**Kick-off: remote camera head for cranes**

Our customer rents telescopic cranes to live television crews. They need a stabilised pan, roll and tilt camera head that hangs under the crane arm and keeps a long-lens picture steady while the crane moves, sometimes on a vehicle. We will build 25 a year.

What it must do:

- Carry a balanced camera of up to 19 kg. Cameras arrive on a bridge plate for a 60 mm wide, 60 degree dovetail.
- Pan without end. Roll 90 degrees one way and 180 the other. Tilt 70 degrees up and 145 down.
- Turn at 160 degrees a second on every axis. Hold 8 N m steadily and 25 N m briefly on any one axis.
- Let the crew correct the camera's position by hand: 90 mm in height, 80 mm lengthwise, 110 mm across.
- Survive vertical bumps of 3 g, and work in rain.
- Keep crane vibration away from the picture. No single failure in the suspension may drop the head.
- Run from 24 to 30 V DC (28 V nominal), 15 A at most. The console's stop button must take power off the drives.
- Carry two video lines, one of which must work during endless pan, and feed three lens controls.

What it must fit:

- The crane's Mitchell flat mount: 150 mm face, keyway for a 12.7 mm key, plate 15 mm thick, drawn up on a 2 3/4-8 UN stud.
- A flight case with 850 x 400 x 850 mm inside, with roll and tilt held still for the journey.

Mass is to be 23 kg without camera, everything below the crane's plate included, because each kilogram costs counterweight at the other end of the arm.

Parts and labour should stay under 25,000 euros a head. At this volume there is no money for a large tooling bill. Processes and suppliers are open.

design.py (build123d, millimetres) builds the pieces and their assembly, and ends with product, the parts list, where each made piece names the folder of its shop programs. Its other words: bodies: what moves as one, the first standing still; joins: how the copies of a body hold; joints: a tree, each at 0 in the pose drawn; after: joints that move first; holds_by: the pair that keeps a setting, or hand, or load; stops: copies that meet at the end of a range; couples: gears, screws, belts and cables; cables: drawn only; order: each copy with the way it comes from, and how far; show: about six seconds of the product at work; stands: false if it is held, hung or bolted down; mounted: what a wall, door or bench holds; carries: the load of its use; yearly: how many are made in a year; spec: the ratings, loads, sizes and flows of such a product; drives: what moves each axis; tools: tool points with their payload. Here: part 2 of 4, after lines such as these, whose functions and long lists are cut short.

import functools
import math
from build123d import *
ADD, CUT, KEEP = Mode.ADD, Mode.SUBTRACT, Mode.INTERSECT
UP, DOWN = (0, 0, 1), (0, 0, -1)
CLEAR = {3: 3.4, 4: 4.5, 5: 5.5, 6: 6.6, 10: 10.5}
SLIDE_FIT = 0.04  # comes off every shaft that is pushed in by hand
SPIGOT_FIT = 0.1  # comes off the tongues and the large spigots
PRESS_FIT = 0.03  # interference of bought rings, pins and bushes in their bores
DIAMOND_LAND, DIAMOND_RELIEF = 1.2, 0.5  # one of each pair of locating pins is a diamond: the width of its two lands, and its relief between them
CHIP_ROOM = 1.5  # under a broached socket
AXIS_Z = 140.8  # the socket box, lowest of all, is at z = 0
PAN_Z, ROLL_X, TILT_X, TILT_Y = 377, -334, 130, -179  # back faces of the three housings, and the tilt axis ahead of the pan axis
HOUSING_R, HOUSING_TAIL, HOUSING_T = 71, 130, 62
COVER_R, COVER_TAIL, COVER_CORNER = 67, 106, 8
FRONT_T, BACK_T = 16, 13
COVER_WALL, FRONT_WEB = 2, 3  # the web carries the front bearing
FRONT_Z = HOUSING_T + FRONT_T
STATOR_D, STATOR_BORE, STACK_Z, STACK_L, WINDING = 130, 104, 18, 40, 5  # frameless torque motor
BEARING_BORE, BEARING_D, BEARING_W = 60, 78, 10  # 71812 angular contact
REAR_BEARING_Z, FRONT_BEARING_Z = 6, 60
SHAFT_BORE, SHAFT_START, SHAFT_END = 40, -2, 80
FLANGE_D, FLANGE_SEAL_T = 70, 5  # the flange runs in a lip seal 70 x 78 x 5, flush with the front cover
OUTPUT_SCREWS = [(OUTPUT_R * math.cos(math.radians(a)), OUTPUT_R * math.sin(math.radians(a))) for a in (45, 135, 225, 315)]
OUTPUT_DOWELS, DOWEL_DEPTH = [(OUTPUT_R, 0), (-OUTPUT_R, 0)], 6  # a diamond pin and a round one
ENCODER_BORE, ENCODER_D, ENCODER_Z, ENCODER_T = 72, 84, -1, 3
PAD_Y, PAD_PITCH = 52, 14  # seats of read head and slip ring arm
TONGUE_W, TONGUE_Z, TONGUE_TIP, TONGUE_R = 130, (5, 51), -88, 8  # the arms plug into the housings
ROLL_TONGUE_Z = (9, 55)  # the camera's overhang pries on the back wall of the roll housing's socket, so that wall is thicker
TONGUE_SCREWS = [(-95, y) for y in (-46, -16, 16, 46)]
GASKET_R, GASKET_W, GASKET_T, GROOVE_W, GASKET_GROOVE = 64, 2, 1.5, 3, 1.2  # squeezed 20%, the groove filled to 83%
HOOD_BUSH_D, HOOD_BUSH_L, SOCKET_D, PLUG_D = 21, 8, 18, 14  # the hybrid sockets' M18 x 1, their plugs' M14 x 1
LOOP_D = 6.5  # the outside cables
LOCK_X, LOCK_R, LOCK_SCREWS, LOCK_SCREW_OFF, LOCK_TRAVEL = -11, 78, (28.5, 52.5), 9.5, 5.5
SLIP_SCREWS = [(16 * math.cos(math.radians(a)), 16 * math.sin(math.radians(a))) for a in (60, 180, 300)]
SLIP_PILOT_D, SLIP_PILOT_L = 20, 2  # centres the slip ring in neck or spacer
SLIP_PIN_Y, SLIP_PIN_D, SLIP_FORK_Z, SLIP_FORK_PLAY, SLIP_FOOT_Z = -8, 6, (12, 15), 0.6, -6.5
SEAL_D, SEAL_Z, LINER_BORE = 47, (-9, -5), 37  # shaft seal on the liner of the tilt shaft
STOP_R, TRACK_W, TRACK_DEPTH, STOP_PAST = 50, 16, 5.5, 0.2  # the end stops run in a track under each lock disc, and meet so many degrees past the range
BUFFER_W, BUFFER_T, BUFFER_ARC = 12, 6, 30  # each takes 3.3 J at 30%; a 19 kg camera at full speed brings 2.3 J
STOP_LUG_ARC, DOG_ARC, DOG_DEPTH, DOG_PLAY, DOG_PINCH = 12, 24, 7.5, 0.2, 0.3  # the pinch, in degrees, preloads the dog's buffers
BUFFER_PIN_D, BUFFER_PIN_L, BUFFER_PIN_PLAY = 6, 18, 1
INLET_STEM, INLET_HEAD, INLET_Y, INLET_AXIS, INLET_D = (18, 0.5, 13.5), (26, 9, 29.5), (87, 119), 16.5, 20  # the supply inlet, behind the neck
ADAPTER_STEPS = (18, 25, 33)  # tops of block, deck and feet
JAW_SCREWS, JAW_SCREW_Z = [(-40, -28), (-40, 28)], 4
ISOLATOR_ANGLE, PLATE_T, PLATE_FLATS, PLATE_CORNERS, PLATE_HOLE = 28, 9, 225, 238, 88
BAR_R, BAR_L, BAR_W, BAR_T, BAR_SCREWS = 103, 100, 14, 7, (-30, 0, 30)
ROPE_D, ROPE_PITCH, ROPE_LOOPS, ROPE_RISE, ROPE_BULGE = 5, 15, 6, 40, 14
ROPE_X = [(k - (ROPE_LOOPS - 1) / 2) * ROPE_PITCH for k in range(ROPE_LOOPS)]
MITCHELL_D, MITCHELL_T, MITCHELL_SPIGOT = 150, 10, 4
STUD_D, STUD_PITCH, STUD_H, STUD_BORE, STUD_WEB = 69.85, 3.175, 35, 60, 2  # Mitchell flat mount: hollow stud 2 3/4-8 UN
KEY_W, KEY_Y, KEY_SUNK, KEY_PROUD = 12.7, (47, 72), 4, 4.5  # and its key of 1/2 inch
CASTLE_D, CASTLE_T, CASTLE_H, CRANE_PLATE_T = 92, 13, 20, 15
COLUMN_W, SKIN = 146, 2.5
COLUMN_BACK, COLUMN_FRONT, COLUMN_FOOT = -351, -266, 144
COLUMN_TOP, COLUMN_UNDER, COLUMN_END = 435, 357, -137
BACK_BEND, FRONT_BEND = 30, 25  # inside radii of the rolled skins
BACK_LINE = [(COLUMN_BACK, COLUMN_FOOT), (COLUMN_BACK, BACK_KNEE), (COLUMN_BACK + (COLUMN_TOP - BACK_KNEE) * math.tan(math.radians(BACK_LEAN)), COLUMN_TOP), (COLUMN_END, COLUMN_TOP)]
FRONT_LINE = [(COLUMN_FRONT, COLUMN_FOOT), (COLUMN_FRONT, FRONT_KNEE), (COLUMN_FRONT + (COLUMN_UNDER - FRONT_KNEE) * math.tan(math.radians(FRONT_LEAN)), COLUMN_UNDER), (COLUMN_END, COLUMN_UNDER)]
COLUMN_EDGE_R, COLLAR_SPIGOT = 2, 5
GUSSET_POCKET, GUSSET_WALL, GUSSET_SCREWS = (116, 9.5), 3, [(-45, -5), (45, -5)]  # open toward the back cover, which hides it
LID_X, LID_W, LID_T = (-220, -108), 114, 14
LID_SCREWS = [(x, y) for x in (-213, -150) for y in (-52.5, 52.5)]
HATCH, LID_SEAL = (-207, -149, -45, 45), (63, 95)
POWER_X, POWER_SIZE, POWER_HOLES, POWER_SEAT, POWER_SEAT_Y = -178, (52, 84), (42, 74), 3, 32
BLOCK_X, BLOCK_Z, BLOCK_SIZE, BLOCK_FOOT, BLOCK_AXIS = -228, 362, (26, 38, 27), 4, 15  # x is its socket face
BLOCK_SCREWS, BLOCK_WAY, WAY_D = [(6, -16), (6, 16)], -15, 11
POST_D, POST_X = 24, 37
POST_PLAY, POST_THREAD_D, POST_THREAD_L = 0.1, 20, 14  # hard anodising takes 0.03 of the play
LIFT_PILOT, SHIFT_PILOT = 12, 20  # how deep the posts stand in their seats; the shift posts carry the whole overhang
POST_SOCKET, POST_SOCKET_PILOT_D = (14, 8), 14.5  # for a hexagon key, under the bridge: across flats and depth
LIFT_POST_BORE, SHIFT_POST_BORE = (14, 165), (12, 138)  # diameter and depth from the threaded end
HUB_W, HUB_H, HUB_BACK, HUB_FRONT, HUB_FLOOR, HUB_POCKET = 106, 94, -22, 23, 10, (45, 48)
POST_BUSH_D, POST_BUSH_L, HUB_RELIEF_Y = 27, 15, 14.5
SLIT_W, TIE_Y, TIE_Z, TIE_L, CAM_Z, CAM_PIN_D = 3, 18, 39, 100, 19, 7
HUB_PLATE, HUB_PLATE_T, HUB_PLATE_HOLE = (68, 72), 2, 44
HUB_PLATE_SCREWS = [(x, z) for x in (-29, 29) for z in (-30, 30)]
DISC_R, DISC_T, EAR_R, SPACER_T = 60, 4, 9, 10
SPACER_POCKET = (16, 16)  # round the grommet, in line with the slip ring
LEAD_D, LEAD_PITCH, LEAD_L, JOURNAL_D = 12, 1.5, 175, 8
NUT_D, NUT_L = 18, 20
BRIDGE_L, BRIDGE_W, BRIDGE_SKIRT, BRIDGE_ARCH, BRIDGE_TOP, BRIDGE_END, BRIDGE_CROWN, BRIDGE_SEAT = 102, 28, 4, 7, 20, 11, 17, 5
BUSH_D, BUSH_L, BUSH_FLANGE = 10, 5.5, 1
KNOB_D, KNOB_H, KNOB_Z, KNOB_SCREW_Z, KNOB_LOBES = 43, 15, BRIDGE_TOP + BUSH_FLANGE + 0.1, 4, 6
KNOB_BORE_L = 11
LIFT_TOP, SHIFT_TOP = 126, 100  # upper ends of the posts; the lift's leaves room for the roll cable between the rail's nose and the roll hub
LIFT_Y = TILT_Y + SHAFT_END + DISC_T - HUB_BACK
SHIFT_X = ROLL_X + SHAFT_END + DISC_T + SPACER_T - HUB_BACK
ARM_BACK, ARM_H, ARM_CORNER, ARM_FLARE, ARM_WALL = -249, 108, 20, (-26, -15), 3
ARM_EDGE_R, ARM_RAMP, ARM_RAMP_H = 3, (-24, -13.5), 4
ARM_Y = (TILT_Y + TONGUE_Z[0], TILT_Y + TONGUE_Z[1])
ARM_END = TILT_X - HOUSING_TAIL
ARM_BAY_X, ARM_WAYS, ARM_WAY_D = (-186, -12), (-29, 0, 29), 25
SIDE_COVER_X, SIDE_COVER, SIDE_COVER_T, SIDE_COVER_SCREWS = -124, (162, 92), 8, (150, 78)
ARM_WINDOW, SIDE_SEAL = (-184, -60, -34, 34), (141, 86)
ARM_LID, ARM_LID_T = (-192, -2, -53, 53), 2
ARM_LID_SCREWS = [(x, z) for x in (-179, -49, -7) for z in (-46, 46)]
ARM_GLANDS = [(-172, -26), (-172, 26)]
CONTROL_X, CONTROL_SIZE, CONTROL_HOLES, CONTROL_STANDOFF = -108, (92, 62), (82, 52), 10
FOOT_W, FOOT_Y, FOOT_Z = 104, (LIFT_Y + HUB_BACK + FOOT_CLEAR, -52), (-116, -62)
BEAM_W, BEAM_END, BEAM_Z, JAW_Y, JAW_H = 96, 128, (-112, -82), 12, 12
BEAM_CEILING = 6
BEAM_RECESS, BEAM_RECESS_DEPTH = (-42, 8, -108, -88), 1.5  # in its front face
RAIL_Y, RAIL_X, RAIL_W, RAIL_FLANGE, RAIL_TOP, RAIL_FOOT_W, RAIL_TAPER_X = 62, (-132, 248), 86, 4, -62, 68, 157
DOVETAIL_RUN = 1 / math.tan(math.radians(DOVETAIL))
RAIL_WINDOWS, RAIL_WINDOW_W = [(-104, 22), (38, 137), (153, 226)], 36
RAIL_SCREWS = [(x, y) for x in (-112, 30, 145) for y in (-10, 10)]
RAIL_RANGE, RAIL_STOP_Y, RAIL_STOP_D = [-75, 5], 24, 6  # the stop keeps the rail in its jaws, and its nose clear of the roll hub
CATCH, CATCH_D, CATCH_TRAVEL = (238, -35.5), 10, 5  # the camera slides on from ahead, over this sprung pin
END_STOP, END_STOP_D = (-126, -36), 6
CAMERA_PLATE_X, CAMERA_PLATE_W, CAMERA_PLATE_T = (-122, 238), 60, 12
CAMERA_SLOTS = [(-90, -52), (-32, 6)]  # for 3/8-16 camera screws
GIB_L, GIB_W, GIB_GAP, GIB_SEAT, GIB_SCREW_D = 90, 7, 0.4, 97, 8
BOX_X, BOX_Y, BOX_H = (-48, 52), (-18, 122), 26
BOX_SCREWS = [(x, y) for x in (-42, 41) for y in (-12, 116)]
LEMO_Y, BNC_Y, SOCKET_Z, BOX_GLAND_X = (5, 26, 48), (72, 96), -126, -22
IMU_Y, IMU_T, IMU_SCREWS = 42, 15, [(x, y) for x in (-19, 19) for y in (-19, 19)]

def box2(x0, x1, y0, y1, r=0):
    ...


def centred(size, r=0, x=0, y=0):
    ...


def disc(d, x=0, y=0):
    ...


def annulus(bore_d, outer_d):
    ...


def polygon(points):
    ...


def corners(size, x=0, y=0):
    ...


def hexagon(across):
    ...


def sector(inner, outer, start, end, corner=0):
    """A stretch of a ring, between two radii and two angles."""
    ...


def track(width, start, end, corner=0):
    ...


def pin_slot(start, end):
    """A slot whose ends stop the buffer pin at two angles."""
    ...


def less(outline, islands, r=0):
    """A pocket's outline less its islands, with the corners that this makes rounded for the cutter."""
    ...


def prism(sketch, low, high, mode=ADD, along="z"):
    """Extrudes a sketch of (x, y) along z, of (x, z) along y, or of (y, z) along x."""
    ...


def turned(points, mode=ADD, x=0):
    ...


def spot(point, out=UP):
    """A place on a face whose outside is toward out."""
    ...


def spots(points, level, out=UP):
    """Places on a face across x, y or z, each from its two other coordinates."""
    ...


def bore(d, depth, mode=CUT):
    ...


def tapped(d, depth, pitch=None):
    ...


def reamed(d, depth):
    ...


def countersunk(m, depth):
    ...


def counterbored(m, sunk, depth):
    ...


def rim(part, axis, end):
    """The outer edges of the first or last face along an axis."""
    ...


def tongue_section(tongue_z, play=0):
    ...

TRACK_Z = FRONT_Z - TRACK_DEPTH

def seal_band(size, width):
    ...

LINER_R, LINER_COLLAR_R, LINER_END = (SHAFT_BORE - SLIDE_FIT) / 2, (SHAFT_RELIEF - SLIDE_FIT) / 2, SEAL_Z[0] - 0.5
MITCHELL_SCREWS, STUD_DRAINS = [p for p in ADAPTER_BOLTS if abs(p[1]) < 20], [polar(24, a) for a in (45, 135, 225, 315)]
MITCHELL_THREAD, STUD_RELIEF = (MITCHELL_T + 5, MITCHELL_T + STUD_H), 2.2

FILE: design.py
MITCHELL_SECTION = [(0, -MITCHELL_SPIGOT), ((PLATE_HOLE - SLIDE_FIT) / 2, -MITCHELL_SPIGOT, 0.8), ((PLATE_HOLE - SLIDE_FIT) / 2, 0), (MITCHELL_D / 2, 0, 1), (MITCHELL_D / 2, MITCHELL_T, 1),
                    (STUD_D / 2 - STUD_RELIEF, MITCHELL_T), (STUD_D / 2 - STUD_RELIEF, MITCHELL_THREAD[0]), (STUD_D / 2, MITCHELL_THREAD[0]), (STUD_D / 2, MITCHELL_THREAD[1], STUD_RELIEF),
                    (STUD_BORE / 2, MITCHELL_THREAD[1], 1), (STUD_BORE / 2, STUD_WEB), (0, STUD_WEB)]
KEY_SCREW = (0, sum(KEY_Y) / 2)


def make_mitchell_base():
    with BuildPart() as part:
        turned(MITCHELL_SECTION)
        prism(less(annulus(PLATE_HOLE + 4, MITCHELL_D - 6), [centred((MITCHELL_D, 48)), box2(-10, 10, 0, MITCHELL_D)], 5.5), 0, MITCHELL_T - 3, CUT)
        prism(box2(-KEY_W / 2, KEY_W / 2, *KEY_Y, 3.5), MITCHELL_T - KEY_SUNK, MITCHELL_T, CUT)
        with Locations(spots([KEY_SCREW], MITCHELL_T - KEY_SUNK)):
            bore(4, MITCHELL_T - KEY_SUNK)
        with Locations(spots(MITCHELL_SCREWS, MITCHELL_T)):
            countersunk(6, MITCHELL_T)
        with Locations(spots([(0, 0), *STUD_DRAINS], STUD_WEB)):
            bore(CLEAR[10], STUD_WEB + MITCHELL_SPIGOT)
    return part.part


def make_mitchell_key():
    """Enters the keyway of the crane's plate. In the base's coordinates."""
    half = (KEY_W - SLIDE_FIT) / 2
    with BuildPart() as part:
        prism(box2(-half, half, KEY_Y[0] + 0.1, KEY_Y[1] - 0.1, 3.6), MITCHELL_T - KEY_SUNK, MITCHELL_T + KEY_PROUD)
        chamfer(rim(part, Axis.Z, -1), 0.8)
        with Locations(spots([KEY_SCREW], MITCHELL_T + KEY_PROUD)):
            countersunk(4, KEY_SUNK + KEY_PROUD)
    return part.part


CASTLE_SECTION = [(STUD_D / 2, 0), (CASTLE_D / 2, 0, 1), (CASTLE_D / 2, CASTLE_H, 1), (CASTLE_D / 2 - 6, CASTLE_H), (CASTLE_D / 2 - 6, CASTLE_T), (STUD_D / 2, CASTLE_T)]


def make_castle_nut():
    """Draws the base up to the crane's plate; a bar set in one of its notches from the side tightens it."""
    with BuildPart() as part:
        turned(CASTLE_SECTION)
        for angle in (0, 60, 120):
            prism(Rot(0, 0, angle) * centred((2 * CASTLE_D, 22)), CASTLE_T, CASTLE_H, CUT)
    return part.part


# ---- Column
def bent_band(first, first_r, second, second_r):
    """The face between two lines of the column's outline."""
    with BuildSketch() as sketch:
        with BuildLine():
            FilletPolyline(*first, radius=first_r)
            FilletPolyline(*second, radius=second_r)
            Line(first[0], second[0])
            Line(first[-1], second[-1])
        make_face()
    return sketch.sketch


def shifted(line, by):
    """A line of the column's outline, moved square to itself toward the camera."""
    ways = [(Vector(b) - Vector(a)).normalized().rotate(Axis.Z, -90) for a, b in zip(line, line[1:])]
    return [tuple(Vector(p) + (m + n) * (by / (1 + m.dot(n))))[:2] for p, m, n in zip(line, ways[:1] + ways, ways + ways[-1:])]


def column_side(side):
    with BuildPart() as part:
        prism(bent_band(BACK_LINE, BACK_BEND + SKIN, FRONT_LINE, FRONT_BEND), *sorted((side * (COLUMN_W / 2 - SKIN), side * COLUMN_W / 2)), along="y")
        fillet([e for e in rim(part, Axis.Y, -1 if side > 0 else 0) if e.center().Z > COLUMN_FOOT + 1 and e.center().X < COLUMN_END - 1], COLUMN_EDGE_R)
    return part.part


def make_far_column_side():
    return column_side(1)


def make_near_column_side():
    with BuildPart() as part:
        add(column_side(-1))
        prism(disc(WAY_D, BLOCK_X + BLOCK_WAY, BLOCK_Z), -COLUMN_W, 0, CUT, "y")
        for x, z in BLOCK_SCREWS:
            prism(disc(3, BLOCK_X + x, BLOCK_Z + z), -COLUMN_W, 0, CUT, "y")
    return part.part


def make_back_skin():
    with BuildPart() as part:
        prism(bent_band(BACK_LINE, BACK_BEND + SKIN, shifted(BACK_LINE, SKIN), BACK_BEND), SKIN - COLUMN_W / 2, COLUMN_W / 2 - SKIN, along="y")
        prism(box2(*HATCH, 4), COLUMN_TOP - SKIN, COLUMN_TOP, CUT)
        with Locations(spots(LID_SCREWS, COLUMN_TOP)):
            bore(3, SKIN)
    return part.part


def make_front_skin():
    with BuildPart() as part:
        prism(bent_band(FRONT_LINE, FRONT_BEND, shifted(FRONT_LINE, -SKIN), FRONT_BEND + SKIN), SKIN - COLUMN_W / 2, COLUMN_W / 2 - SKIN, along="y")
    return part.part


def collar(flange, low, high, root, tongue_z, step=0):
    """An end of the column, in its housing's coordinates: tongue, flange and the spigot that the skins are welded over. The tongue is finished after welding.
    step: how far the recess's deeper part keeps back from a bevelled rear edge."""
    inside = COLUMN_W / 2 - SKIN - 0.1
    with BuildPart() as part:
        prism(tongue_section(tongue_z, SPIGOT_FIT), -HOUSING_TAIL, TONGUE_TIP, along="x")
        chamfer(rim(part, Axis.X, -1), 1)
        add(flange)
        prism(box2(-inside, inside, low + SKIN + 0.1, high - SKIN - 0.1, 1), root - COLLAR_SPIGOT, root, along="x")
        for back, floor in ((0, root + 2), (step, -HOUSING_TAIL - 4)):
            prism(box2(-inside + 3, inside - 3, low + SKIN + 3 + back, high - SKIN - 3, 6.5), root - COLLAR_SPIGOT, floor, CUT, "x")
        prism(box2(4 - TONGUE_W / 2, TONGUE_W / 2 - 4, tongue_z[0] + 9, tongue_z[1] - 4, 6.5), root, TONGUE_TIP, CUT, "x")
        for (_, y0), (_, y1) in zip(TONGUE_SCREWS, TONGUE_SCREWS[1:]):  # the floor is thick only at its screws
            prism(box2(y0 + 5.5, y1 - 5.5, tongue_z[0] + 4, tongue_z[1] - 4, 6.5), root, TONGUE_TIP, CUT, "x")
        with Locations(spots(TONGUE_SCREWS, tongue_z[0], DOWN)):
            bore(5, 9)
    return part.part


def make_pan_collar():
    low, high = COLUMN_UNDER - PAN_Z, COLUMN_TOP - PAN_Z
    with BuildPart() as flange:
        prism(box2(-COLUMN_W / 2, COLUMN_W / 2, low, high, COLUMN_EDGE_R), COLUMN_END, -HOUSING_TAIL, along="x")
        fillet(rim(flange, Axis.X, -1), 1.5)
    with BuildPart() as part:
        add(collar(flange.part, low, high, COLUMN_END, TONGUE_Z))
        with Locations(spots(GUSSET_SCREWS, -HOUSING_TAIL, (1, 0, 0))):
            bore(3, -HOUSING_TAIL - COLUMN_END)
    return part.part


def make_roll_collar():
    low, high, drop = COLUMN_BACK - ROLL_X, COLUMN_FRONT - ROLL_X, COLUMN_FOOT - HOUSING_TAIL
    with BuildPart() as flange:
        prism(box2(-COLUMN_W / 2, COLUMN_W / 2, low, high), -COLUMN_FOOT, -HOUSING_TAIL, along="x")
        for end, size in ((0, drop - 1), (-1, high - HOUSING_T)):
            chamfer(rim(flange, Axis.X, -1).sort_by(Axis.Z)[end], size)
        for side in (-1, 1):
            prism(polygon([(-HOUSING_TAIL, side * HOUSING_R), (-HOUSING_TAIL, side * COLUMN_W / 2), (HOUSING_R - COLUMN_W / 2 - HOUSING_TAIL, side * COLUMN_W / 2)]), low, high, CUT)
    return collar(flange.part, low, high, -COLUMN_FOOT, ROLL_TONGUE_Z, step=8)  # leaves 3 of wall under the bevel


GUSSET_TOP = -0.5
GUSSET_SECTION = [(-HOUSING_TAIL, COLUMN_UNDER - PAN_Z + 1.5), (-COVER_TAIL - 1, 1 - BACK_T), (-COVER_TAIL - 1, GUSSET_TOP), (-HOUSING_TAIL, GUSSET_TOP)]


def make_gusset():
    """Screwed to the pan collar once the tongue is finished."""
    width, depth = GUSSET_POCKET
    with BuildPart() as part:
        prism(polygon(GUSSET_SECTION), -HOUSING_R, HOUSING_R, along="y")
        prism(box2(GUSSET_WALL - HOUSING_TAIL, 0, -width / 2, width / 2, 6.5), GUSSET_TOP - depth, GUSSET_TOP, CUT)
        with Locations(spots(GUSSET_SCREWS, GUSSET_WALL - HOUSING_TAIL, (1, 0, 0))):
            bore(CLEAR[3], GUSSET_WALL)
    return part.part


def make_column_lid():
    """z = 0 on the column; its front end lies over the pan housing."""
    x0, x1, y0, y1 = HATCH
    with BuildPart() as part:
        prism(box2(*LID_X, -LID_W / 2, LID_W / 2, 5), 0, LID_T)
        fillet(rim(part, Axis.Z, -1), 2)
        prism(box2(-HOUSING_TAIL - 1, 0, -LID_W, LID_W), 0, PAN_Z + HOUSING_T - COLUMN_TOP + 0.3, CUT)
        prism(box2(x0, x1, y0, y1, 3.5), 0, POWER_SEAT, CUT)
        prism(box2(x0, x1, -POWER_SEAT_Y, POWER_SEAT_Y, 3.5), 0, LID_T - COVER_WALL, CUT)
        prism(box2(x1 + 5, LID_X[1] - 4, 4 - LID_W / 2, LID_W / 2 - 4, 3.5), 0, LID_T - COVER_WALL, CUT)
        prism(Pos(POWER_X, 0) * seal_band(LID_SEAL, GROOVE_W), 0, GASKET_GROOVE, CUT)
        with Locations(spots(corners(POWER_HOLES, POWER_X), POWER_SEAT, DOWN)):
            tapped(3, 7.5)
        with Locations(spots(LID_SCREWS, LID_T)):
            bore(CLEAR[3], LID_T)
    return part.part


def make_connector_block():
    """z = 0 on the column's side, the socket's face at x = 0."""
    length, width, height = BLOCK_SIZE
    with BuildPart() as part:
        prism(box2(-length, 0, -width / 2, width / 2, 2), 0, height)
        fillet(rim(part, Axis.Z, -1), 1.5)
        prism(box2(-length, 11, -width / 2 - 2, width / 2 + 2, 3), 0, BLOCK_FOOT)
        prism(centred((16, 22), 5.5, BLOCK_WAY - 0.5), 0, height - 2.5, CUT)
        with Locations(spot((0, 0, BLOCK_AXIS), (1, 0, 0))):
            bore(SOCKET_D, 12)
        with Locations(spots(BLOCK_SCREWS, BLOCK_FOOT)):
            bore(CLEAR[3], BLOCK_FOOT)
    return part.part


# ---- Balance slides
def lock_disc(outline, bore_d):
    """Its ear takes the transport lock's pin."""
    with BuildPart() as part:
        prism(outline, 0, DISC_T)
        for d, places in ((bore_d, [(0, 0)]), (6.3, [(LOCK_X, -LOCK_R)]), (CLEAR[5], OUTPUT_SCREWS), (4.3, OUTPUT_DOWELS)):
            with Locations(spots(places, DISC_T)):
                bore(d, DISC_T)
    return part.part


def make_roll_lock_disc():
    """The ear's flanks are tangent to the rim, so that the cable loop slides off them. The buffer pin passes through the slot."""
    reach, ear = math.hypot(LOCK_X, LOCK_R), math.degrees(math.atan2(-LOCK_R, LOCK_X))
    flank = math.degrees(math.acos((DISC_R - EAR_R) / reach))
    with BuildSketch() as outline:
        with BuildLine():
            edge, tip = CenterArc((0, 0), DISC_R, ear + flank, 360 - 2 * flank), CenterArc((LOCK_X, -LOCK_R), EAR_R, ear - flank, 2 * flank)
            Line(edge @ 1, tip @ 0)
            Line(tip @ 1, edge @ 0)
        make_face()
        add(pin_slot(-0.4 * BUFFER_ARC, 0.4 * BUFFER_ARC), mode=CUT)
    return lock_disc(outline.sketch, SHAFT_BORE + 0.2)


def make_tilt_lock_disc():
    """The lug on its back meets the buffers in the front cover."""
    with BuildSketch() as outline:
        Circle(DISC_R)
        with Locations((LOCK_X, -LOCK_R)):
            Circle(EAR_R)
        Polygon((LOCK_X - EAR_R, -LOCK_R), (LOCK_X + 0.8 * EAR_R, -LOCK_R - 0.6 * EAR_R), (LOCK_X + 32, 8 - DISC_R), (LOCK_X - 16, 12 - DISC_R), align=None)
        fillet([v for v in outline.vertices() if v.Y < -1 and abs(math.hypot(v.X, v.Y) - DISC_R) < 0.01], 6.5)
    with BuildPart() as part:
        add(lock_disc(outline.sketch, LINER_BORE))
        prism(track(TRACK_W - 2, -STOP_LUG_ARC / 2, STOP_LUG_ARC / 2, 1), TRACK_Z + 0.5 - SHAFT_END, 0)
    return part.part


DOG_ROOM = DOG_ARC / 2 + BUFFER_ARC - DOG_PINCH  # degrees to either side


def make_roll_spacer():
    """Its spigot carries the roll slip ring; its web and grommet shut the hollow shaft against rain. Its lobe holds the dog between two buffers, over the lock disc."""
    with BuildPart() as part:
        with BuildSketch() as outline:
            Circle(FLANGE_D / 2)
            add(sector(SHAFT_BORE / 2, DISC_R, -DOG_ROOM - 3.5, DOG_ROOM + 3.5, 3))
            fillet([v for v in outline.vertices() if v.X > 0 and abs(v.Y) > 1 and abs(math.hypot(v.X, v.Y) - FLANGE_D / 2) < 0.01], 6.5)
        extrude(amount=SPACER_T)
        turned([(0, -DISC_T), ((SHAFT_BORE - SPIGOT_FIT) / 2, -DISC_T, 0.5), ((SHAFT_BORE - SPIGOT_FIT) / 2, 0), (0, 0)])
        prism(track(TRACK_W, -DOG_ROOM, DOG_ROOM, 2.1), 0, DOG_DEPTH, CUT)
        prism(centred(SPACER_POCKET, 6.5), -DISC_T, SPACER_T - SKIN, CUT)
        prism(disc(SLIP_PILOT_D), -DISC_T, SLIP_PILOT_L + 0.5 - DISC_T, CUT)
        for d, places in ((CLEAR[5], OUTPUT_SCREWS), (4, OUTPUT_DOWELS), (WAY_D, [(0, 0)])):
            with Locations(spots(places, SPACER_T)):
                bore(d, SPACER_T)
        with Locations(spots(SLIP_SCREWS, -DISC_T, DOWN)):
            tapped(3, 7)
    return part.part


def make_buffer_dog():
    """Carries the buffer pin, and slides against a buffer when the pin meets the cover's rib. In the spacer's coordinates."""
    with BuildPart() as part:
        prism(track(TRACK_W - DOG_PLAY, -DOG_ARC / 2, DOG_ARC / 2, 1), DOG_PLAY / 2, DOG_DEPTH - DOG_PLAY / 2)
        prism(disc(BUFFER_PIN_D - PRESS_FIT, STOP_R), 0, DOG_DEPTH, CUT)
    return part.part


def make_slide_hub():
    """The posts run in a slit bush at each end of their bores. Each cam lever's tie rod draws both bores shut."""
    top, floor, r, (pocket_w, pocket_h) = HUB_H / 2, HUB_BACK + HUB_FLOOR, POST_BUSH_D / 2, HUB_POCKET
    post_bore = [(r + 0.6, top), (r, top - 0.6), (r, top - POST_BUSH_L), (POST_D / 2 + 0.5, top - POST_BUSH_L)]
    with BuildPart() as part:
        prism(box2(-HUB_W / 2, HUB_W / 2, HUB_BACK, HUB_FRONT), -top, top)
        chamfer(part.edges().filter_by(Axis.Z).group_by(Axis.Y)[0], 5)
        for x in (-POST_X, POST_X):
            turned([(0, top), *post_bore, *[(r, -z) for r, z in post_bore[::-1]], (0, -top)], CUT, x)
            prism(box2(x - SLIT_W / 2, x + SLIT_W / 2, 0, HUB_FRONT), -top, top, CUT)
        prism(centred(HUB_POCKET, 5.5), floor, HUB_FRONT, CUT, "y")
        prism(disc(SHAFT_BORE), HUB_BACK, floor, CUT, "y")
        for size in ((HUB_PLATE[0] - 4, pocket_h), (pocket_w, HUB_PLATE[1] - 4)):  # for lightness, under the plate and between its screws
            prism(centred(size, 5.5), HUB_RELIEF_Y, HUB_FRONT, CUT, "y")
        # Pockets in the back, for lightness: behind the posts, behind the nut, and round the lead screw's free end
        for x in (-POST_X - 1, POST_X + 1):
            prism(centred((14, HUB_H - 8), 5.5, x), HUB_BACK, -r - 3, CUT, "y")
        for side, to in ((1, -NUT_D / 2 - 3), (-1, TIE_Y - 6)):
            prism(box2(2 - pocket_w / 2, pocket_w / 2 - 2, *sorted((side * (pocket_h / 2 + 4), side * (top - 3))), 5.5), HUB_BACK, to, CUT, "y")
        with Locations((0, 0, top)):
            bore(NUT_D, top - pocket_h / 2 + 1)
            bore(LEAD_D + 2, HUB_H)
        with Locations(spots([(TIE_Y, -TIE_Z), (TIE_Y, TIE_Z)], HUB_W / 2, (1, 0, 0))):
            bore(CLEAR[6], HUB_W / 2 + POST_X)
            bore(6, HUB_W)
        with Locations(spots(OUTPUT_SCREWS, HUB_BACK, (0, -1, 0))):
            bore(CLEAR[5], HUB_FLOOR)
        with Locations(spots(OUTPUT_DOWELS, HUB_BACK, (0, -1, 0))):
            reamed(4, 5)
        with Locations(spots(HUB_PLATE_SCREWS, HUB_FRONT, (0, 1, 0))):
            tapped(3, 7)
    return part.part


def make_hub_plate():
    with BuildPart() as part:
        prism(centred(HUB_PLATE, 3), 0, HUB_PLATE_T)
        prism(disc(HUB_PLATE_HOLE), 0, HUB_PLATE_T, CUT)
        with Locations(spots(HUB_PLATE_SCREWS, HUB_PLATE_T)):
            bore(CLEAR[3], HUB_PLATE_T)
    return part.part


def post_section(length, pilot, hollow):
    """z = 0 at the bridge; the other end is piloted and screwed (M20 x 1.5) into its base."""
    r, shoulder, (bore_d, depth) = (POST_D - POST_PLAY) / 2, -length - pilot, hollow
    tip = shoulder - POST_THREAD_L
    return [(bore_d / 2, tip), (POST_THREAD_D / 2, tip, 1.1), (POST_THREAD_D / 2, shoulder - 2.5), (POST_THREAD_D / 2 - 1.1, shoulder - 2.5), (POST_THREAD_D / 2 - 1.1, shoulder),
            (r, shoulder, 0.6), (r, 0, 0.8), (POST_SOCKET_PILOT_D / 2, 0), (POST_SOCKET_PILOT_D / 2, POST_TAP_Z), (0, POST_TAP_Z), (0, tip + depth), (bore_d / 2, tip + depth)]


LIFT_POST_L, SHIFT_POST_L = LIFT_TOP - FOOT_Z[1], SHIFT_TOP - ARM_Y[1]

LIFT_SEAT_L, SHIFT_SEAT_L = (pilot + POST_THREAD_L + 2.5 for pilot in (LIFT_PILOT, SHIFT_PILOT))
POST_TAP_Z, POST_TAP, BRIDGE_SCREW_L = -POST_SOCKET[1] - CHIP_ROOM, 13, 25


def post(length, pilot, hollow):
    """Tightened by its socket to 60 N m. Its shoulder and, under more bending, its pilot keep the joint shut."""
    with BuildPart() as part:
        turned(post_section(length, pilot, hollow))
        prism(hexagon(POST_SOCKET[0]), -POST_SOCKET[1], 0, CUT)
        with Locations((0, 0, POST_TAP_Z)):
            tapped(5, POST_TAP)
    return part.part


def make_lift_post():
    return post(LIFT_POST_L, LIFT_PILOT, LIFT_POST_BORE)


def make_shift_post():
    return post(SHIFT_POST_L, SHIFT_PILOT, SHIFT_POST_BORE)


def post_seat(pilot, depth):
    bore(POST_D, pilot)
    tapped(POST_THREAD_D, depth, 1.5)


def make_bridge():
    """z = 0 on the posts' ends."""
    half = BRIDGE_L / 2
    side = [(20, -BRIDGE_SKIRT), (half, -BRIDGE_SKIRT), (half, BRIDGE_END), (BRIDGE_CROWN, BRIDGE_TOP)]
    with BuildPart() as part:
        with BuildSketch(Plane.XZ) as sketch:
            Polygon((13, BRIDGE_ARCH), *side, *[(-x, z) for x, z in side[::-1]], (-13, BRIDGE_ARCH), align=None)
            fillet([v for v in sketch.vertices() if abs(v.X) < 14], 5.5)
        extrude(amount=BRIDGE_W / 2, both=True)
        with BuildSketch(Plane.XY.offset(-BRIDGE_SKIRT)):
            SlotOverall(BRIDGE_L, BRIDGE_W)
        extrude(amount=BRIDGE_SKIRT + BRIDGE_TOP, mode=KEEP)
        prism(disc(BUSH_D), 0, BRIDGE_TOP, CUT)
        for x in (-POST_X, POST_X):
            prism(disc(POST_D, x), -BRIDGE_SKIRT, 0, CUT)
            with Locations((x, 0, BRIDGE_TOP)):
                counterbored(5, BRIDGE_TOP - BRIDGE_SEAT, BRIDGE_TOP)
    return part.part


LEAD_SHOULDER, LEAD_TOP, LEAD_FLAT, LEAD_TAP = BRIDGE_ARCH - BUSH_FLANGE, KNOB_Z + KNOB_BORE_L, 3.2, 7.5
LEAD_SECTION = [(0, -LEAD_L), (LEAD_D / 2, -LEAD_L, 1), (LEAD_D / 2, LEAD_SHOULDER), ((JOURNAL_D - SLIDE_FIT) / 2, LEAD_SHOULDER), ((JOURNAL_D - SLIDE_FIT) / 2, LEAD_TOP, 0.5), (0, LEAD_TOP)]


def make_lead_screw():
    with BuildPart() as part:
        turned(LEAD_SECTION)
        prism(box2(-JOURNAL_D, JOURNAL_D, LEAD_FLAT, JOURNAL_D), KNOB_Z + KNOB_SCREW_Z - 3, KNOB_Z + KNOB_SCREW_Z + 3, CUT)
        with Locations((0, 0, LEAD_TOP)):
            tapped(3, LEAD_TAP)
    return part.part


LEAD_NUT_SECTION = [(LEAD_D / 2, -NUT_L), (NUT_D / 2 + 0.025, -NUT_L, 0.6), (NUT_D / 2 + 0.025, 0), (11, 0), (11, 2, 0.5), (LEAD_D / 2, 2)]


def make_lead_nut():
    with BuildPart() as part:
        turned(LEAD_NUT_SECTION)
    return part.part


KNOB_SECTION = [(JOURNAL_D / 2, 0), (8, 0, 0.5), (8, 7), (12, KNOB_H - 5), (KNOB_D / 2, KNOB_H - 5, 1), (KNOB_D / 2, KNOB_H, 1), (0, KNOB_H), (0, KNOB_BORE_L), (JOURNAL_D / 2, KNOB_BORE_L)]


def make_knob():
    """The screw in its top takes the lead screw's pull, and the set screw its torque."""
    with BuildPart() as part:
        turned(KNOB_SECTION)
        with PolarLocations(KNOB_D / 2 + 11, KNOB_LOBES):
            Cylinder(14, 3 * KNOB_H, mode=CUT)
        with Locations(spot((0, 8, KNOB_SCREW_Z), (0, 1, 0))):
            bore(4, 8)
        with Locations((0, 0, KNOB_H)):
            countersunk(3, KNOB_H - KNOB_BORE_L)
    return part.part


BRIGHT_STUD_SECTION = [(0, -BRIDGE_SCREW_L), (2.5, -BRIDGE_SCREW_L, 0.6), (2.5, -2), (1.9, -2), (1.9, 0), (4.5, 0), (4.5, 11), (6, 12.5), (6, 38, 1), (0, 38)]


def make_bright_stud():
    """An accessory spigot, which also screws the bridge to the rear post."""
    with BuildPart() as part:
        turned(BRIGHT_STUD_SECTION)
        with Locations(spot((6, 0, 30), (1, 0, 0))):  # for a pin to tighten it by
            bore(3, 12)
    return part.part


# ---- Roll arm
def make_roll_arm():
    outer, inner = ARM_Y
    tip, half, flare = TILT_X + TONGUE_TIP, ARM_H / 2, (TONGUE_W - SPIGOT_FIT) / 2
    side = [(ARM_BACK, half), (ARM_FLARE[0], half), (ARM_FLARE[1], flare), (tip - 1, flare), (tip, flare - 1)]
    with BuildPart() as part:
        with BuildSketch(Plane.XZ.offset(-inner)) as sketch:
            Polygon(*side, *[(x, -z) for x, z in side[::-1]], align=None)
            fillet([v for v in sketch.vertices() if abs(v.X - ARM_FLARE[0]) < 0.1], 9.5)
        extrude(amount=inner - outer, dir=(0, -1, 0))
        fillet([e for e in rim(part, Axis.Y, 0) if ARM_BACK + 1 < e.center().X < tip - 2], ARM_EDGE_R)
        prism(less(box2(ARM_BACK - 1, ARM_BACK + ARM_CORNER, outer - 1, outer + ARM_CORNER), [disc(2 * ARM_CORNER, ARM_BACK + ARM_CORNER, outer + ARM_CORNER)]), -half, half, CUT)
        # The outer face rises to the housing's
        (foot, crest), inset = ARM_RAMP, ARM_EDGE_R + 0.4
        ramp = [(foot, half - inset), (crest, flare - inset), (ARM_END, flare - inset)]
        prism(polygon(ramp + [(x, -z) for x, z in ramp[::-1]]), outer - ARM_RAMP_H, outer, along="y")
        prism(polygon([(foot, outer), (foot, outer - ARM_RAMP_H), (crest, outer - ARM_RAMP_H)]), -flare, flare, CUT)
        # The tongue: rebates clear the round corners of the housing's socket
        for z in (-flare - 10, flare - 11):
            for y in (outer, inner - TONGUE_R):
                prism(box2(ARM_END, tip + 10, z, z + 21, 3.3), y, y + TONGUE_R, CUT, "y")
        prism(box2(ARM_END, tip, -flare, flare), inner - SPIGOT_FIT, inner, CUT, "y")
        prism(box2(ARM_END + 4, tip + 10, 15 - flare, flare - 15, 6.5), outer + 9, inner, CUT, "y")
        for (_, z0), (_, z1) in zip(TONGUE_SCREWS, TONGUE_SCREWS[1:]):  # the floor is thick only at its screws
            prism(box2(ARM_END + 4, tip + 10, z0 + 5.5, z1 - 5.5, 6.5), outer + 4, inner, CUT, "y")
        # Electronics bay, its window and the cable ways to the tilt drive
        prism(arm_bay(), outer + ARM_WALL, inner, CUT, "y")
        prism(box2(ARM_BACK + 10, ARM_LID[0] - 3, -21, 21, 6.5), outer + 6, inner, CUT, "y")
        prism(box2(*ARM_WINDOW, 6.5), outer, outer + ARM_WALL, CUT, "y")
        with Locations(spots([(outer + 24, z) for z in ARM_WAYS], ARM_END + 4, (1, 0, 0))):
            bore(ARM_WAY_D, ARM_END + 9 - ARM_BAY_X[1])
        with Locations(spots([(SHIFT_X, -POST_X), (SHIFT_X, POST_X)], inner, (0, 1, 0))):
            post_seat(SHIFT_PILOT, SHIFT_SEAT_L)
        with Locations(spots(ARM_LID_SCREWS, inner, (0, 1, 0))):
            tapped(3, 7)
        with Locations(spots(corners(SIDE_COVER_SCREWS, SIDE_COVER_X), outer, (0, -1, 0))):
            tapped(3, 6)
        with Locations(spots([(TILT_X + x, z) for x, z in TONGUE_SCREWS], outer, (0, -1, 0))):
            bore(5, 9)
    return part.part


def arm_bay():
    """The bay's outline, with lugs for the screws of lid and side cover."""
    (x0, x1), z, lug = ARM_BAY_X, ARM_H / 2 - ARM_WALL, ARM_LID_SCREWS[2][0]
    upper = [(x1, z), (lug + 6, z), (lug + 6, 34), (lug - 6, 34), (lug - 6, z), (x0 + 13, z), (x0 + 13, 38), (x0, 38)]
    with BuildSketch() as sketch:
        Polygon(*upper, *[(x, -y) for x, y in upper[::-1]], align=None)
        convex = lambda v: abs(abs(v.Y) - 34) < 0.1 or (abs(v.X - x0 - 13) < 0.1 and abs(abs(v.Y) - 38) < 0.1)
        fillet([v for v in sketch.vertices() if not convex(v)], 6.5)
        fillet([v for v in sketch.vertices() if convex(v)], 4)
    return sketch.sketch


def make_side_cover():
    with BuildPart() as part:
        prism(centred(SIDE_COVER, 5), 0, SIDE_COVER_T)
        fillet(rim(part, Axis.Z, -1), 2)
        prism(centred((SIDE_SEAL[0] - 6, SIDE_SEAL[1] - 6), 6.5), 0, SIDE_COVER_T - COVER_WALL, CUT)
        prism(seal_band(SIDE_SEAL, GROOVE_W), 0, GASKET_GROOVE, CUT)
        with Locations(spots(corners(SIDE_COVER_SCREWS), SIDE_COVER_T)):
            countersunk(3, SIDE_COVER_T)
    return part.part


def make_arm_lid():
    with BuildPart() as part:
        prism(box2(*ARM_LID, 4), 0, ARM_LID_T)
        for d, places in ((CLEAR[3], ARM_LID_SCREWS + corners(CONTROL_HOLES, CONTROL_X)), (12.3, ARM_GLANDS)):
            with Locations(spots(places, ARM_LID_T)):
                bore(d, ARM_LID_T)
    return part.part


# ---- Cradle
JAW_NEAR, JAW_FAR = RAIL_Y - RAIL_FOOT_W / 2, RAIL_Y + RAIL_FOOT_W / 2 + GIB_W + GIB_GAP
CLAMP_Z = BEAM_Z[1] + JAW_H / 2


def make_platform_base():
    floor, jaw, lean = BEAM_Z[1], BEAM_Z[1] + JAW_H, JAW_H * DOVETAIL_RUN
    with BuildPart() as part:
        prism(box2(-FOOT_W / 2, FOOT_W / 2, *FOOT_Y, 8), *FOOT_Z)
        prism(box2(-32, 32, FOOT_Y[0], FOOT_Y[1]), FOOT_Z[0], BEAM_Z[0], CUT)
        with BuildSketch(Plane.XY.offset(BEAM_Z[0])) as plan:
            add(box2(-FOOT_W / 2, FOOT_W / 2, *FOOT_Y, 8))
            add(box2(-BEAM_W / 2, BEAM_W / 2, FOOT_Y[1] - 12, BEAM_END, 2))
            fillet([v for v in plan.vertices() if abs(abs(v.X) - BEAM_W / 2) < 0.01 and v.Y < 0], 7.5)
        extrude(amount=floor - BEAM_Z[0])
        prism(box2(-BEAM_W / 2, BEAM_W / 2, JAW_Y, BEAM_END, 2), floor, jaw)
        prism(polygon([(JAW_NEAR, floor), (JAW_FAR, floor), (JAW_FAR - lean, jaw), (JAW_NEAR + lean, jaw)]), -BEAM_W, BEAM_W, CUT, "x")
        prism(box2(*BEAM_RECESS, 3.5), BEAM_W / 2 - BEAM_RECESS_DEPTH, BEAM_W / 2, CUT, "x")
        # Hollow underneath: the room of the inertial unit, and pockets for lightness
        prism(box2(-BEAM_W / 2 + 11, BEAM_W / 2 - 11, BOX_Y[0] + 4, BOX_Y[1] - 4, 6.5), BEAM_Z[0], floor - BEAM_CEILING, CUT)
        prism(box2(-BEAM_W / 2 + 3, BEAM_W / 2 - 3, BOX_Y[0] + 12, BOX_Y[1] - 12, 6.5), BEAM_Z[0], floor - BEAM_CEILING, CUT)
        prism(box2(-BEAM_W / 2 + 4, BEAM_W / 2 - 4, FOOT_Y[1] + 4, BOX_Y[0] - 4, 6.5), BEAM_Z[0], floor - 4, CUT)
        prism(box2(-21, 21, FOOT_Y[0] + 4, FOOT_Y[1] - 4, 6.5), FOOT_Z[0], FOOT_Z[1] - 10, CUT)
        for side in (-1, 1):
            prism(box2(*sorted((side * 25, side * (FOOT_W / 2 - 3.5))), FOOT_Y[0] + 4, FOOT_Y[1] - 4, 6.5), FOOT_Z[0], FOOT_Z[1] - LIFT_SEAT_L, CUT)
        with Locations(spots([(-POST_X, LIFT_Y), (POST_X, LIFT_Y)], FOOT_Z[1])):
            post_seat(LIFT_PILOT, LIFT_SEAT_L)
        with Locations(spot((0, LIFT_Y, FOOT_Z[1]))):
            bore(LEAD_D + 2, 10)
        with Locations(spot((0, BEAM_END, CLAMP_Z), (0, 1, 0))):
            bore(GIB_SCREW_D, BEAM_END - JAW_FAR + lean)
        with Locations(spots([(x, IMU_Y + y) for x, y in IMU_SCREWS], floor - BEAM_CEILING, DOWN)):
            tapped(3, BEAM_CEILING)
        with Locations(spot((0, RAIL_Y + RAIL_STOP_Y, floor))):
            bore(RAIL_STOP_D, BEAM_CEILING)
        with Locations(spots(BOX_SCREWS, BEAM_Z[0], DOWN)):
            tapped(3, 6)
    return part.part


GIB_SECTION = [(RAIL_Y + RAIL_FOOT_W / 2 + y - rise * DOVETAIL_RUN, BEAM_Z[1] + rise) for y, rise in ((0, 0), (GIB_W, 0), (GIB_W, JAW_H), (0, JAW_H))]


def make_gib():
    with BuildPart() as part:
        prism(polygon(GIB_SECTION), -GIB_L / 2, GIB_L / 2, along="x")
        prism(disc(GIB_SCREW_D + 0.2, 0, CLAMP_Z), GIB_SEAT, JAW_FAR, CUT, "y")
    return part.part


RAIL_UNDER = RAIL_TOP - RAIL_FLANGE


def make_rail():
    """y = 0 is its middle. The nose tapers underneath."""
    foot, neck = RAIL_FOOT_W / 2, RAIL_FOOT_W / 2 - (RAIL_UNDER - BEAM_Z[1]) * DOVETAIL_RUN
    with BuildPart() as part:
        prism(polygon([(-foot, BEAM_Z[1]), (foot, BEAM_Z[1]), (neck, RAIL_UNDER), (-neck, RAIL_UNDER)]), *RAIL_X, along="x")
        prism(polygon([(RAIL_TAPER_X, BEAM_Z[1]), (RAIL_X[1], BEAM_Z[1]), (RAIL_X[1], RAIL_UNDER - 2)]), -RAIL_W, RAIL_W, CUT, "y")
        prism(box2(*RAIL_X, -RAIL_W / 2, RAIL_W / 2, 2), RAIL_UNDER, RAIL_TOP)
        for x0, x1 in RAIL_WINDOWS:
            prism(box2(x0, x1, -RAIL_WINDOW_W / 2, RAIL_WINDOW_W / 2, 6.5), BEAM_Z[1], RAIL_TOP, CUT)
        prism(centred((RAIL_RANGE[1] - RAIL_RANGE[0] + RAIL_STOP_D, RAIL_STOP_D + 1), 3.1, -sum(RAIL_RANGE) / 2, RAIL_STOP_Y), BEAM_Z[1], BEAM_Z[1] + 5, CUT)
        with Locations(spots(RAIL_SCREWS, BEAM_Z[1], DOWN)):
            counterbored(4, 10, RAIL_TOP - BEAM_Z[1])
        for d, place in ((END_STOP_D, END_STOP), (CATCH_D, CATCH)):
            prism(disc(d, *place), RAIL_UNDER, RAIL_TOP, CUT)
    return part.part


def make_camera_plate():
    """A 60 degree cine dovetail, on which the camera's bridge plate slides. z = 0 on the rail."""
    top, land = CAMERA_PLATE_W / 2, CAMERA_PLATE_T - 1.5
    side = [(top - land * DOVETAIL_RUN, 0), (top, land), (top, CAMERA_PLATE_T)]
    with BuildPart() as part:
        prism(polygon(side + [(-y, z) for y, z in side[::-1]]), *CAMERA_PLATE_X, along="x")
        prism(box2(*CAMERA_PLATE_X, -top + 12, top - 12), CAMERA_PLATE_T - 0.8, CAMERA_PLATE_T, CUT)
        for x0, x1 in RAIL_WINDOWS:
            prism(box2(x0, x1, -RAIL_WINDOW_W / 2, RAIL_WINDOW_W / 2, 6.5), 0, CAMERA_PLATE_T - 5, CUT)
        for x0, x1 in CAMERA_SLOTS:
            prism(box2(x0, x1, -5, 5, 4.9), 0, CAMERA_PLATE_T, CUT)
        with Locations(spots(RAIL_SCREWS, 0, DOWN)):
            tapped(4, 7.2)
    return part.part


def make_socket_box():
    top, low = BEAM_Z[0], BEAM_Z[0] - BOX_H
    with BuildPart() as part:
        prism(box2(*BOX_X, *BOX_Y, 3), low, top)
        chamfer(rim(part, Axis.Z, 0), 2)
        prism(box2(BOX_X[0] + 11, BOX_X[1] - 6, BOX_Y[0] + 11, BOX_Y[1] - 11, 5.5), low + COVER_WALL, top, CUT)
        prism(box2(BOX_X[0] + 11, BOX_X[1] - 16, BOX_Y[0] + 5, BOX_Y[1] - 3, 5.5), low + COVER_WALL, top, CUT)
        prism(box2(BOX_X[0] + 3, 0, BOX_Y[0] + 11, BOX_Y[1] - 11, 5.5), low + COVER_WALL, top, CUT)
        for d, places in ((12, LEMO_Y), (10, BNC_Y)):
            with Locations(spots([(y, SOCKET_Z) for y in places], BOX_X[1], (1, 0, 0))):
                bore(d, 10)
        with Locations(spot((BOX_GLAND_X, BOX_Y[0], SOCKET_Z), (0, -1, 0))):
            bore(12, 8)
        with Locations(spots(BOX_SCREWS, low, DOWN)):
            counterbored(3, 5.5, BOX_H)
    return part.part


# ---- Bought parts
def body_of_revolution(points):
    with BuildPart() as part:
        turned(points)
    return part.part


def ring(bore_d, outer_d, low, high, edge=0.3):
    return body_of_revolution([(bore_d / 2, low, edge), (outer_d / 2, low, edge), (outer_d / 2, high, edge), (bore_d / 2, high, edge)])


@functools.cache
def screw(kind, m, length):
    """ISO 4762 cap, ISO 7380 button, ISO 10642 countersunk or ISO 4026 set screw."""
    r, key = m / 2, {3: 2.5, 4: 3, 5: 4, 6: 5, 10: 8}[m] if kind == "ISO4762" else {3: 2, 4: 2 if kind == "ISO4026" else 2.5, 6: 4}[m]
    cap_r = {3: 2.75, 4: 3.5, 5: 4.25, 6: 5, 10: 8}[m]
    head = {"ISO4762": [(r, 0), (cap_r, 0), (cap_r, m, m / 10), (0, m)],
            "ISO7380": [(r, 0), (0.95 * m, 0), (0.95 * m, 0.25), (0.8 * m, 0.3 * m), (0.45 * m, 0.55 * m), (0, 0.55 * m)],
            "ISO10642": [(r, -0.62 * m), (1.12 * m, 0), (0, 0)], "ISO4026": [(r, 0), (0, 0)]}[kind]
    with BuildPart() as part:
        turned([(0, -length), (r, -length, 0.12 * m), *head])
        with BuildSketch(Plane.XY.offset(head[-1][1])):
            RegularPolygon(key / 2, 6, major_radius=False)
        extrude(amount=-(0.55 if kind == "ISO4762" else 0.4) * m, mode=CUT)
    return part.part


@functools.cache
def dowel(d, length):
    return body_of_revolution([(0, 0), (d / 2, 0, d / 10), (d / 2, length, d / 10), (0, length)])


def diamond_pin(d, shank, length, toward):
    """A round shank and a relieved head. toward: the direction of its round partner, along which the holes' distance may be 0.06 off."""
    r, land = (d - SLIDE_FIT) / 2, DIAMOND_LAND / 2
    corner = math.sqrt(r * r - land * land)
    relief = [(land, -r), (land, -corner), (d / 2 - DIAMOND_RELIEF, 0), (land, corner), (land, r), (d, r), (d, -r)]
    with BuildPart() as part:
        turned([(0, 0), (d / 2, 0, d / 10), (d / 2, shank), (r, shank), (r, length, d / 10), (0, length)])
        for angle in (toward, toward + 180):
            prism(Rot(0, 0, angle) * polygon(relief), shank, length, CUT)
    return part.part


def hexagon_nut(d, across, height):
    with BuildPart() as part:
        with BuildSketch():
            RegularPolygon(across / 2, 6, major_radius=False)
            Circle(d / 2, mode=CUT)
        extrude(amount=height)
    return part.part


def make_bar_nut():
    """ISO 10511 M3."""
    with BuildPart() as part:
        add(hexagon_nut(3, 5.5, 2.4))
        turned([(1.5, 2.4), (2.6, 2.4), (2.6, 4, 0.4), (1.5, 4)])
    return part.part


def make_jaw_screw():
    """z = 0 under its head."""
    shoulder = JAW_SCREW_Z - ADAPTER_STEPS[0]
    with BuildPart() as part:
        turned([(0, shoulder - 7), (1.5, shoulder - 7, 0.3), (1.5, shoulder), (2, shoulder), (2, 0), (3.5, 0), (3.5, 3, 0.3), (0, 3)])
        with BuildSketch(Plane.XY.offset(3)):
            RegularPolygon(1, 6, major_radius=False)
        extrude(amount=-2, mode=CUT)
    return part.part


def make_eye_bolt():
    """DIN 580 M10. It holds the safety tie, and the sling to the crane's arm holds it. z = 0 under its collar."""
    with BuildPart() as part:
        turned([(0, -17), (5, -17, 1), (5, 0), (12.5, 0), (12.5, 8, 1), (0, 8)])
        with Locations(spot((0, 0, 22.5), (0, 1, 0))):
            Torus(17.5, 5)
    return part.part


def make_bus_socket():
    r, plug = SOCKET_D / 2, PLUG_D / 2
    return body_of_revolution([(5, -7), (r, -7), (r, 0), (r + 1.5, 0), (r + 1.5, 3, 0.5), (r, 3), (r, 9), (plug, 9), (plug, 2), (5, 2)])


def make_bus_plug():
    grip = [p for z in (0, 6, 15, 22) for p in ((8.5, z), (9.5, z, 0.4), (9.5, z + 5, 0.4), (8.5, z + 5))]
    return body_of_revolution([(LOOP_D / 2, -6), (PLUG_D / 2, -6), (PLUG_D / 2, 0), *grip[1:], (8.5, 28), (LOOP_D / 2, 28)])


def make_plug_boot():
    ribs = [p for k, r in enumerate((7.5, 6.8, 6.1, 5.4)) for p in ((r - 1, 13 + 5 * k), (r - 1, 14.5 + 5 * k), (r - 0.5, 14.5 + 5 * k), (r - 0.7, 18 + 5 * k))]
    return body_of_revolution([(LOOP_D / 2, 0), (7.5, 0), (7.5, 13), *ribs, (4.2, 36), (LOOP_D / 2, 36)])


def make_supply_socket():
    return body_of_revolution([(0, -8), (INLET_D / 2, -8), (INLET_D / 2, 0), (13, 0), (13, 4, 0.5), (11.5, 4), (11.5, 20, 0.5), (9.5, 20), (9.5, 6), (0, 6)])


def make_shaft_seal():
    (low, high), r = SEAL_Z, (SEAL_D + PRESS_FIT) / 2
    return body_of_revolution([(LINER_R - 0.2, low + 0.5), (LINER_R + 0.6, low), (r, low, 0.3), (r, high), (LINER_R + 1.5, high), (LINER_R - 0.2, low + 1.5)])


def make_flange_seal():
    """Its closed back is flush with the cover, so that no water stands in it."""
    low, lip, r = FRONT_Z - FLANGE_SEAL_T, FLANGE_D / 2 - 0.2, BEARING_D / 2
    return body_of_revolution([(lip + 1.7, low), (r, low, 0.3), (r, FRONT_Z), (lip + 0.8, FRONT_Z), (lip, FRONT_Z - 0.5), (lip, FRONT_Z - 1.5)])


def make_buffer():
    """A straight strip, as it lies bent in its track."""
    with BuildPart() as part:
        prism(track(BUFFER_W, 0, BUFFER_ARC), 0, BUFFER_T)
    return part.part


def make_post_bush():
    with BuildPart() as part:
        add(ring(POST_D, POST_BUSH_D - SLIDE_FIT, 0, POST_BUSH_L))
        prism(box2(-SLIT_W / 2, SLIT_W / 2, 0, POST_BUSH_D), 0, POST_BUSH_L, CUT)
    return part.part


def make_catch_body():
    """Screwed into the rail's flange from below, its top flush at z = 0."""
    r, floor = CATCH_D / 2, -5 - CATCH_TRAVEL
    return body_of_revolution([(0, -15), (r, -15, 1), (r, -RAIL_FLANGE - 3), (r + 1, -RAIL_FLANGE - 3), (r + 1, -RAIL_FLANGE), (r, -RAIL_FLANGE), (r, 0), (3.53, 0), (3.53, -3), (4.2, -3), (4.2, floor), (0, floor)])


def make_catch_pin():
    return body_of_revolution([(0, -5), (4.15, -5), (4.15, -3), (3.5, -3), (3.5, CATCH_TRAVEL, 0.8), (0, CATCH_TRAVEL)])


def make_stator():
    r, inner, low, high = STATOR_D / 2 - 0.03, STATOR_BORE / 2, STACK_Z, STACK_Z + STACK_L
    return body_of_revolution([(inner, low), (inner + 1, low), (inner + 1, low - WINDING, 2), (r - 3, low - WINDING, 2), (r - 3, low), (r, low), (r, high), (r - 3, high),
                               (r - 3, high + WINDING, 2), (inner + 1, high + WINDING, 2), (inner + 1, high), (inner, high)])


def make_read_head():
    with BuildPart() as part:
        prism(box2(-11, 11, ENCODER_D / 2 + 0.4, PAD_Y + 5, 1), ENCODER_Z, REAR_BEARING_Z)
        with Locations(spots([(-PAD_PITCH / 2, PAD_Y), (PAD_PITCH / 2, PAD_Y)], REAR_BEARING_Z)):
            bore(CLEAR[3], 10)
    return part.part


def make_slip_ring():
    pilot, top = (SLIP_PILOT_D - SLIDE_FIT) / 2, SHAFT_END + SLIP_PILOT_L
    with BuildPart() as part:
        turned([(4, 24), (12.5, 24), (12.5, SHAFT_END - 3), (19.5, SHAFT_END - 3), (19.5, SHAFT_END), (pilot, SHAFT_END), (pilot, top, 0.4), (0, top), (0, 30), (4, 30)])
        with Locations(spots(SLIP_SCREWS, SHAFT_END)):
            bore(CLEAR[3], 3)
    return part.part


def make_slip_ring_rotor():
    with BuildPart() as part:
        turned([(0, 17), (11, 17), (11, 23.8), (3.95, 23.8), (3.95, 30), (0, 30)])
        prism(disc(SLIP_PIN_D, 0, SLIP_PIN_Y), SLIP_FORK_Z[0] - 2, 17)
    return part.part


def make_lock_body():
    """Its axis is z; the foot lies on the housing, toward +y."""
    foot = LOCK_R - HOUSING_R
    with BuildPart() as part:
        prism(disc(12), 15, 66)
        prism(box2(-4, LOCK_SCREW_OFF + 3.5, foot - 2.5, foot), LOCK_SCREWS[0] - 5, LOCK_SCREWS[1] + 5)
        prism(disc(6), 0, SHAFT_END, CUT)
        with Locations(spots([(LOCK_SCREW_OFF, z) for z in LOCK_SCREWS], foot, (0, 1, 0))):
            bore(CLEAR[3], 2.5)
    return part.part


def make_lock_pin():
    knob, tip = 15 - LOCK_TRAVEL, SHAFT_END + DISC_T - LOCK_TRAVEL
    return body_of_revolution([(0, 0), (6.3, 0, 1), (6.3, knob, 1), (2.97, knob), (2.97, 66), (4.5, 66), (4.5, 73), (2.97, 73), (2.97, tip, 0.8), (0, tip)])


def make_cam_stud():
    """The tie rod and thrust pad of a cam lever; z = 0 on the hub."""
    with BuildPart() as part:
        turned([(0, -TIE_L), (3, -TIE_L, 0.6), (3, 0), (7, 0), (7, 5), (6, 6), (6, 10, 1), (4, 10), (4, 13), (0, 13)])
        prism(disc(15, 0, CAM_Z), -8, 8, CUT, "y")
    return part.part


def make_cam_lever():
    """About its pivot, the handle toward +x."""
    with BuildPart() as part:
        with BuildSketch(Plane.XZ):
            Circle(7.5)
            with BuildLine():
                Spline((0, 7.4), (16, 7), (29, 1), (39, -9), (50, -15))
                Line((50, -15), (49, -17.5))
                Spline((49, -17.5), (37, -12.5), (27, -4), (16, 1), (4, -2))
                Line((4, -2), (0, 7.4))
            make_face()
        extrude(amount=5.5, both=True)
        prism(disc(CAM_PIN_D), -5.5, 5.5, CUT, "y")
    return part.part


def make_rail_lever():
    with BuildPart() as part:
        turned([(0, GIB_SEAT - BEAM_END - 1), (GIB_SCREW_D / 2, GIB_SEAT - BEAM_END - 1, 0.8), (GIB_SCREW_D / 2, 0), (7, 0), (7, 11, 1), (0, 11)])
        prism(box2(0, 98, -5.5, 5.5, 2), 2, 10)
    return part.part


def make_rope_coil():
    """x along its bars, the plain loops outward toward -y."""
    w, h, pull = BAR_W / 2, ROPE_RISE / 2, ROPE_BULGE * 4 / 3
    loop = lambda x, y, z, step: Edge.make_bezier((x, y, z), (x, y + math.copysign(pull, y), z), (x + step, y + math.copysign(pull, y), -z), (x + step, y, -z))
    runs = [Edge.make_line((x, -w, z), (x, w + 2 * ((x, z) in ((ROPE_X[0], h), (ROPE_X[-1], -h))), z)) for x in ROPE_X for z in (-h, h)]
    runs += [loop(x, -w, h, 0) for x in ROPE_X] + [loop(x, w, -h, ROPE_PITCH) for x in ROPE_X[:-1]]
    with BuildPart() as part:
        add([Solid.sweep(Face(Wire.make_circle(ROPE_D / 2, Plane(run @ 0, x_dir=(1, 0, 0), z_dir=run % 0))), Wire([run]), is_frenet=True) for run in runs])
    return part.part


def make_toggle_switch():
    with BuildPart() as part:
        turned([(0, -3), (3, -3), (3, 4), (1.3, 4), (1.6, 11, 1), (0, 11)])
        prism(centred((8, 13)), -13, -3)
        prism(centred((0.8, 10)), -18, -13)
    return part.part


def make_lamp():
    with BuildPart() as part:
        turned([(0, 0), (1.9, 0), (1.9, 1), (1.5, 1), (1.5, 5.2, 0.9), (0, 5.2)])
        for x in (-1.25, 1.25):
            prism(centred((0.5, 0.5), x=x), -4, 0)
    return part.part


def make_grommet():
    """For a wall of 2.5, whose outside is at z = 0."""
    r = WAY_D / 2
    return body_of_revolution([(r - 2, -SKIN - 2), (r, -SKIN - 2), (r + 0.7, -SKIN - 0.6), (r + 0.7, -SKIN), (r, -SKIN), (r, 0), (r + 1.8, 0), (r + 1.8, 1.5), (r - 2, 1.5)])


def make_thrust_bush():
    """z = 0 under its flange."""
    r, tip = (BUSH_D + PRESS_FIT) / 2, BUSH_FLANGE - BUSH_L
    return body_of_revolution([(JOURNAL_D / 2, tip), (r, tip, 0.4), (r, 0), (7.5, 0), (7.5, BUSH_FLANGE), (JOURNAL_D / 2, BUSH_FLANGE)])


def make_inertial_unit():
    with BuildPart() as part:
        prism(centred((46, 46), 3), 0, IMU_T)
        with Locations(spots(IMU_SCREWS, IMU_T)):
            bore(CLEAR[3], IMU_T)
    return part.part


def make_gland():
    with BuildPart() as part:
        turned([(3.3, -8), (6, -8), (6, 5.5), (8.3, 5.5, 1), (8.3, 17), (6, 22), (3.3, 22)])
        with BuildSketch():
            RegularPolygon(7.5, 6, major_radius=False)
            Circle(3.3, mode=CUT)
        extrude(amount=3.5)
    return part.part


# ---- Places
AXES = Pos(0, 0, AXIS_Z)
PAN = Pos(0, 0, AXIS_Z + PAN_Z)
ROLL = Plane((ROLL_X, 0, AXIS_Z), x_dir=DOWN, z_dir=(1, 0, 0)).location
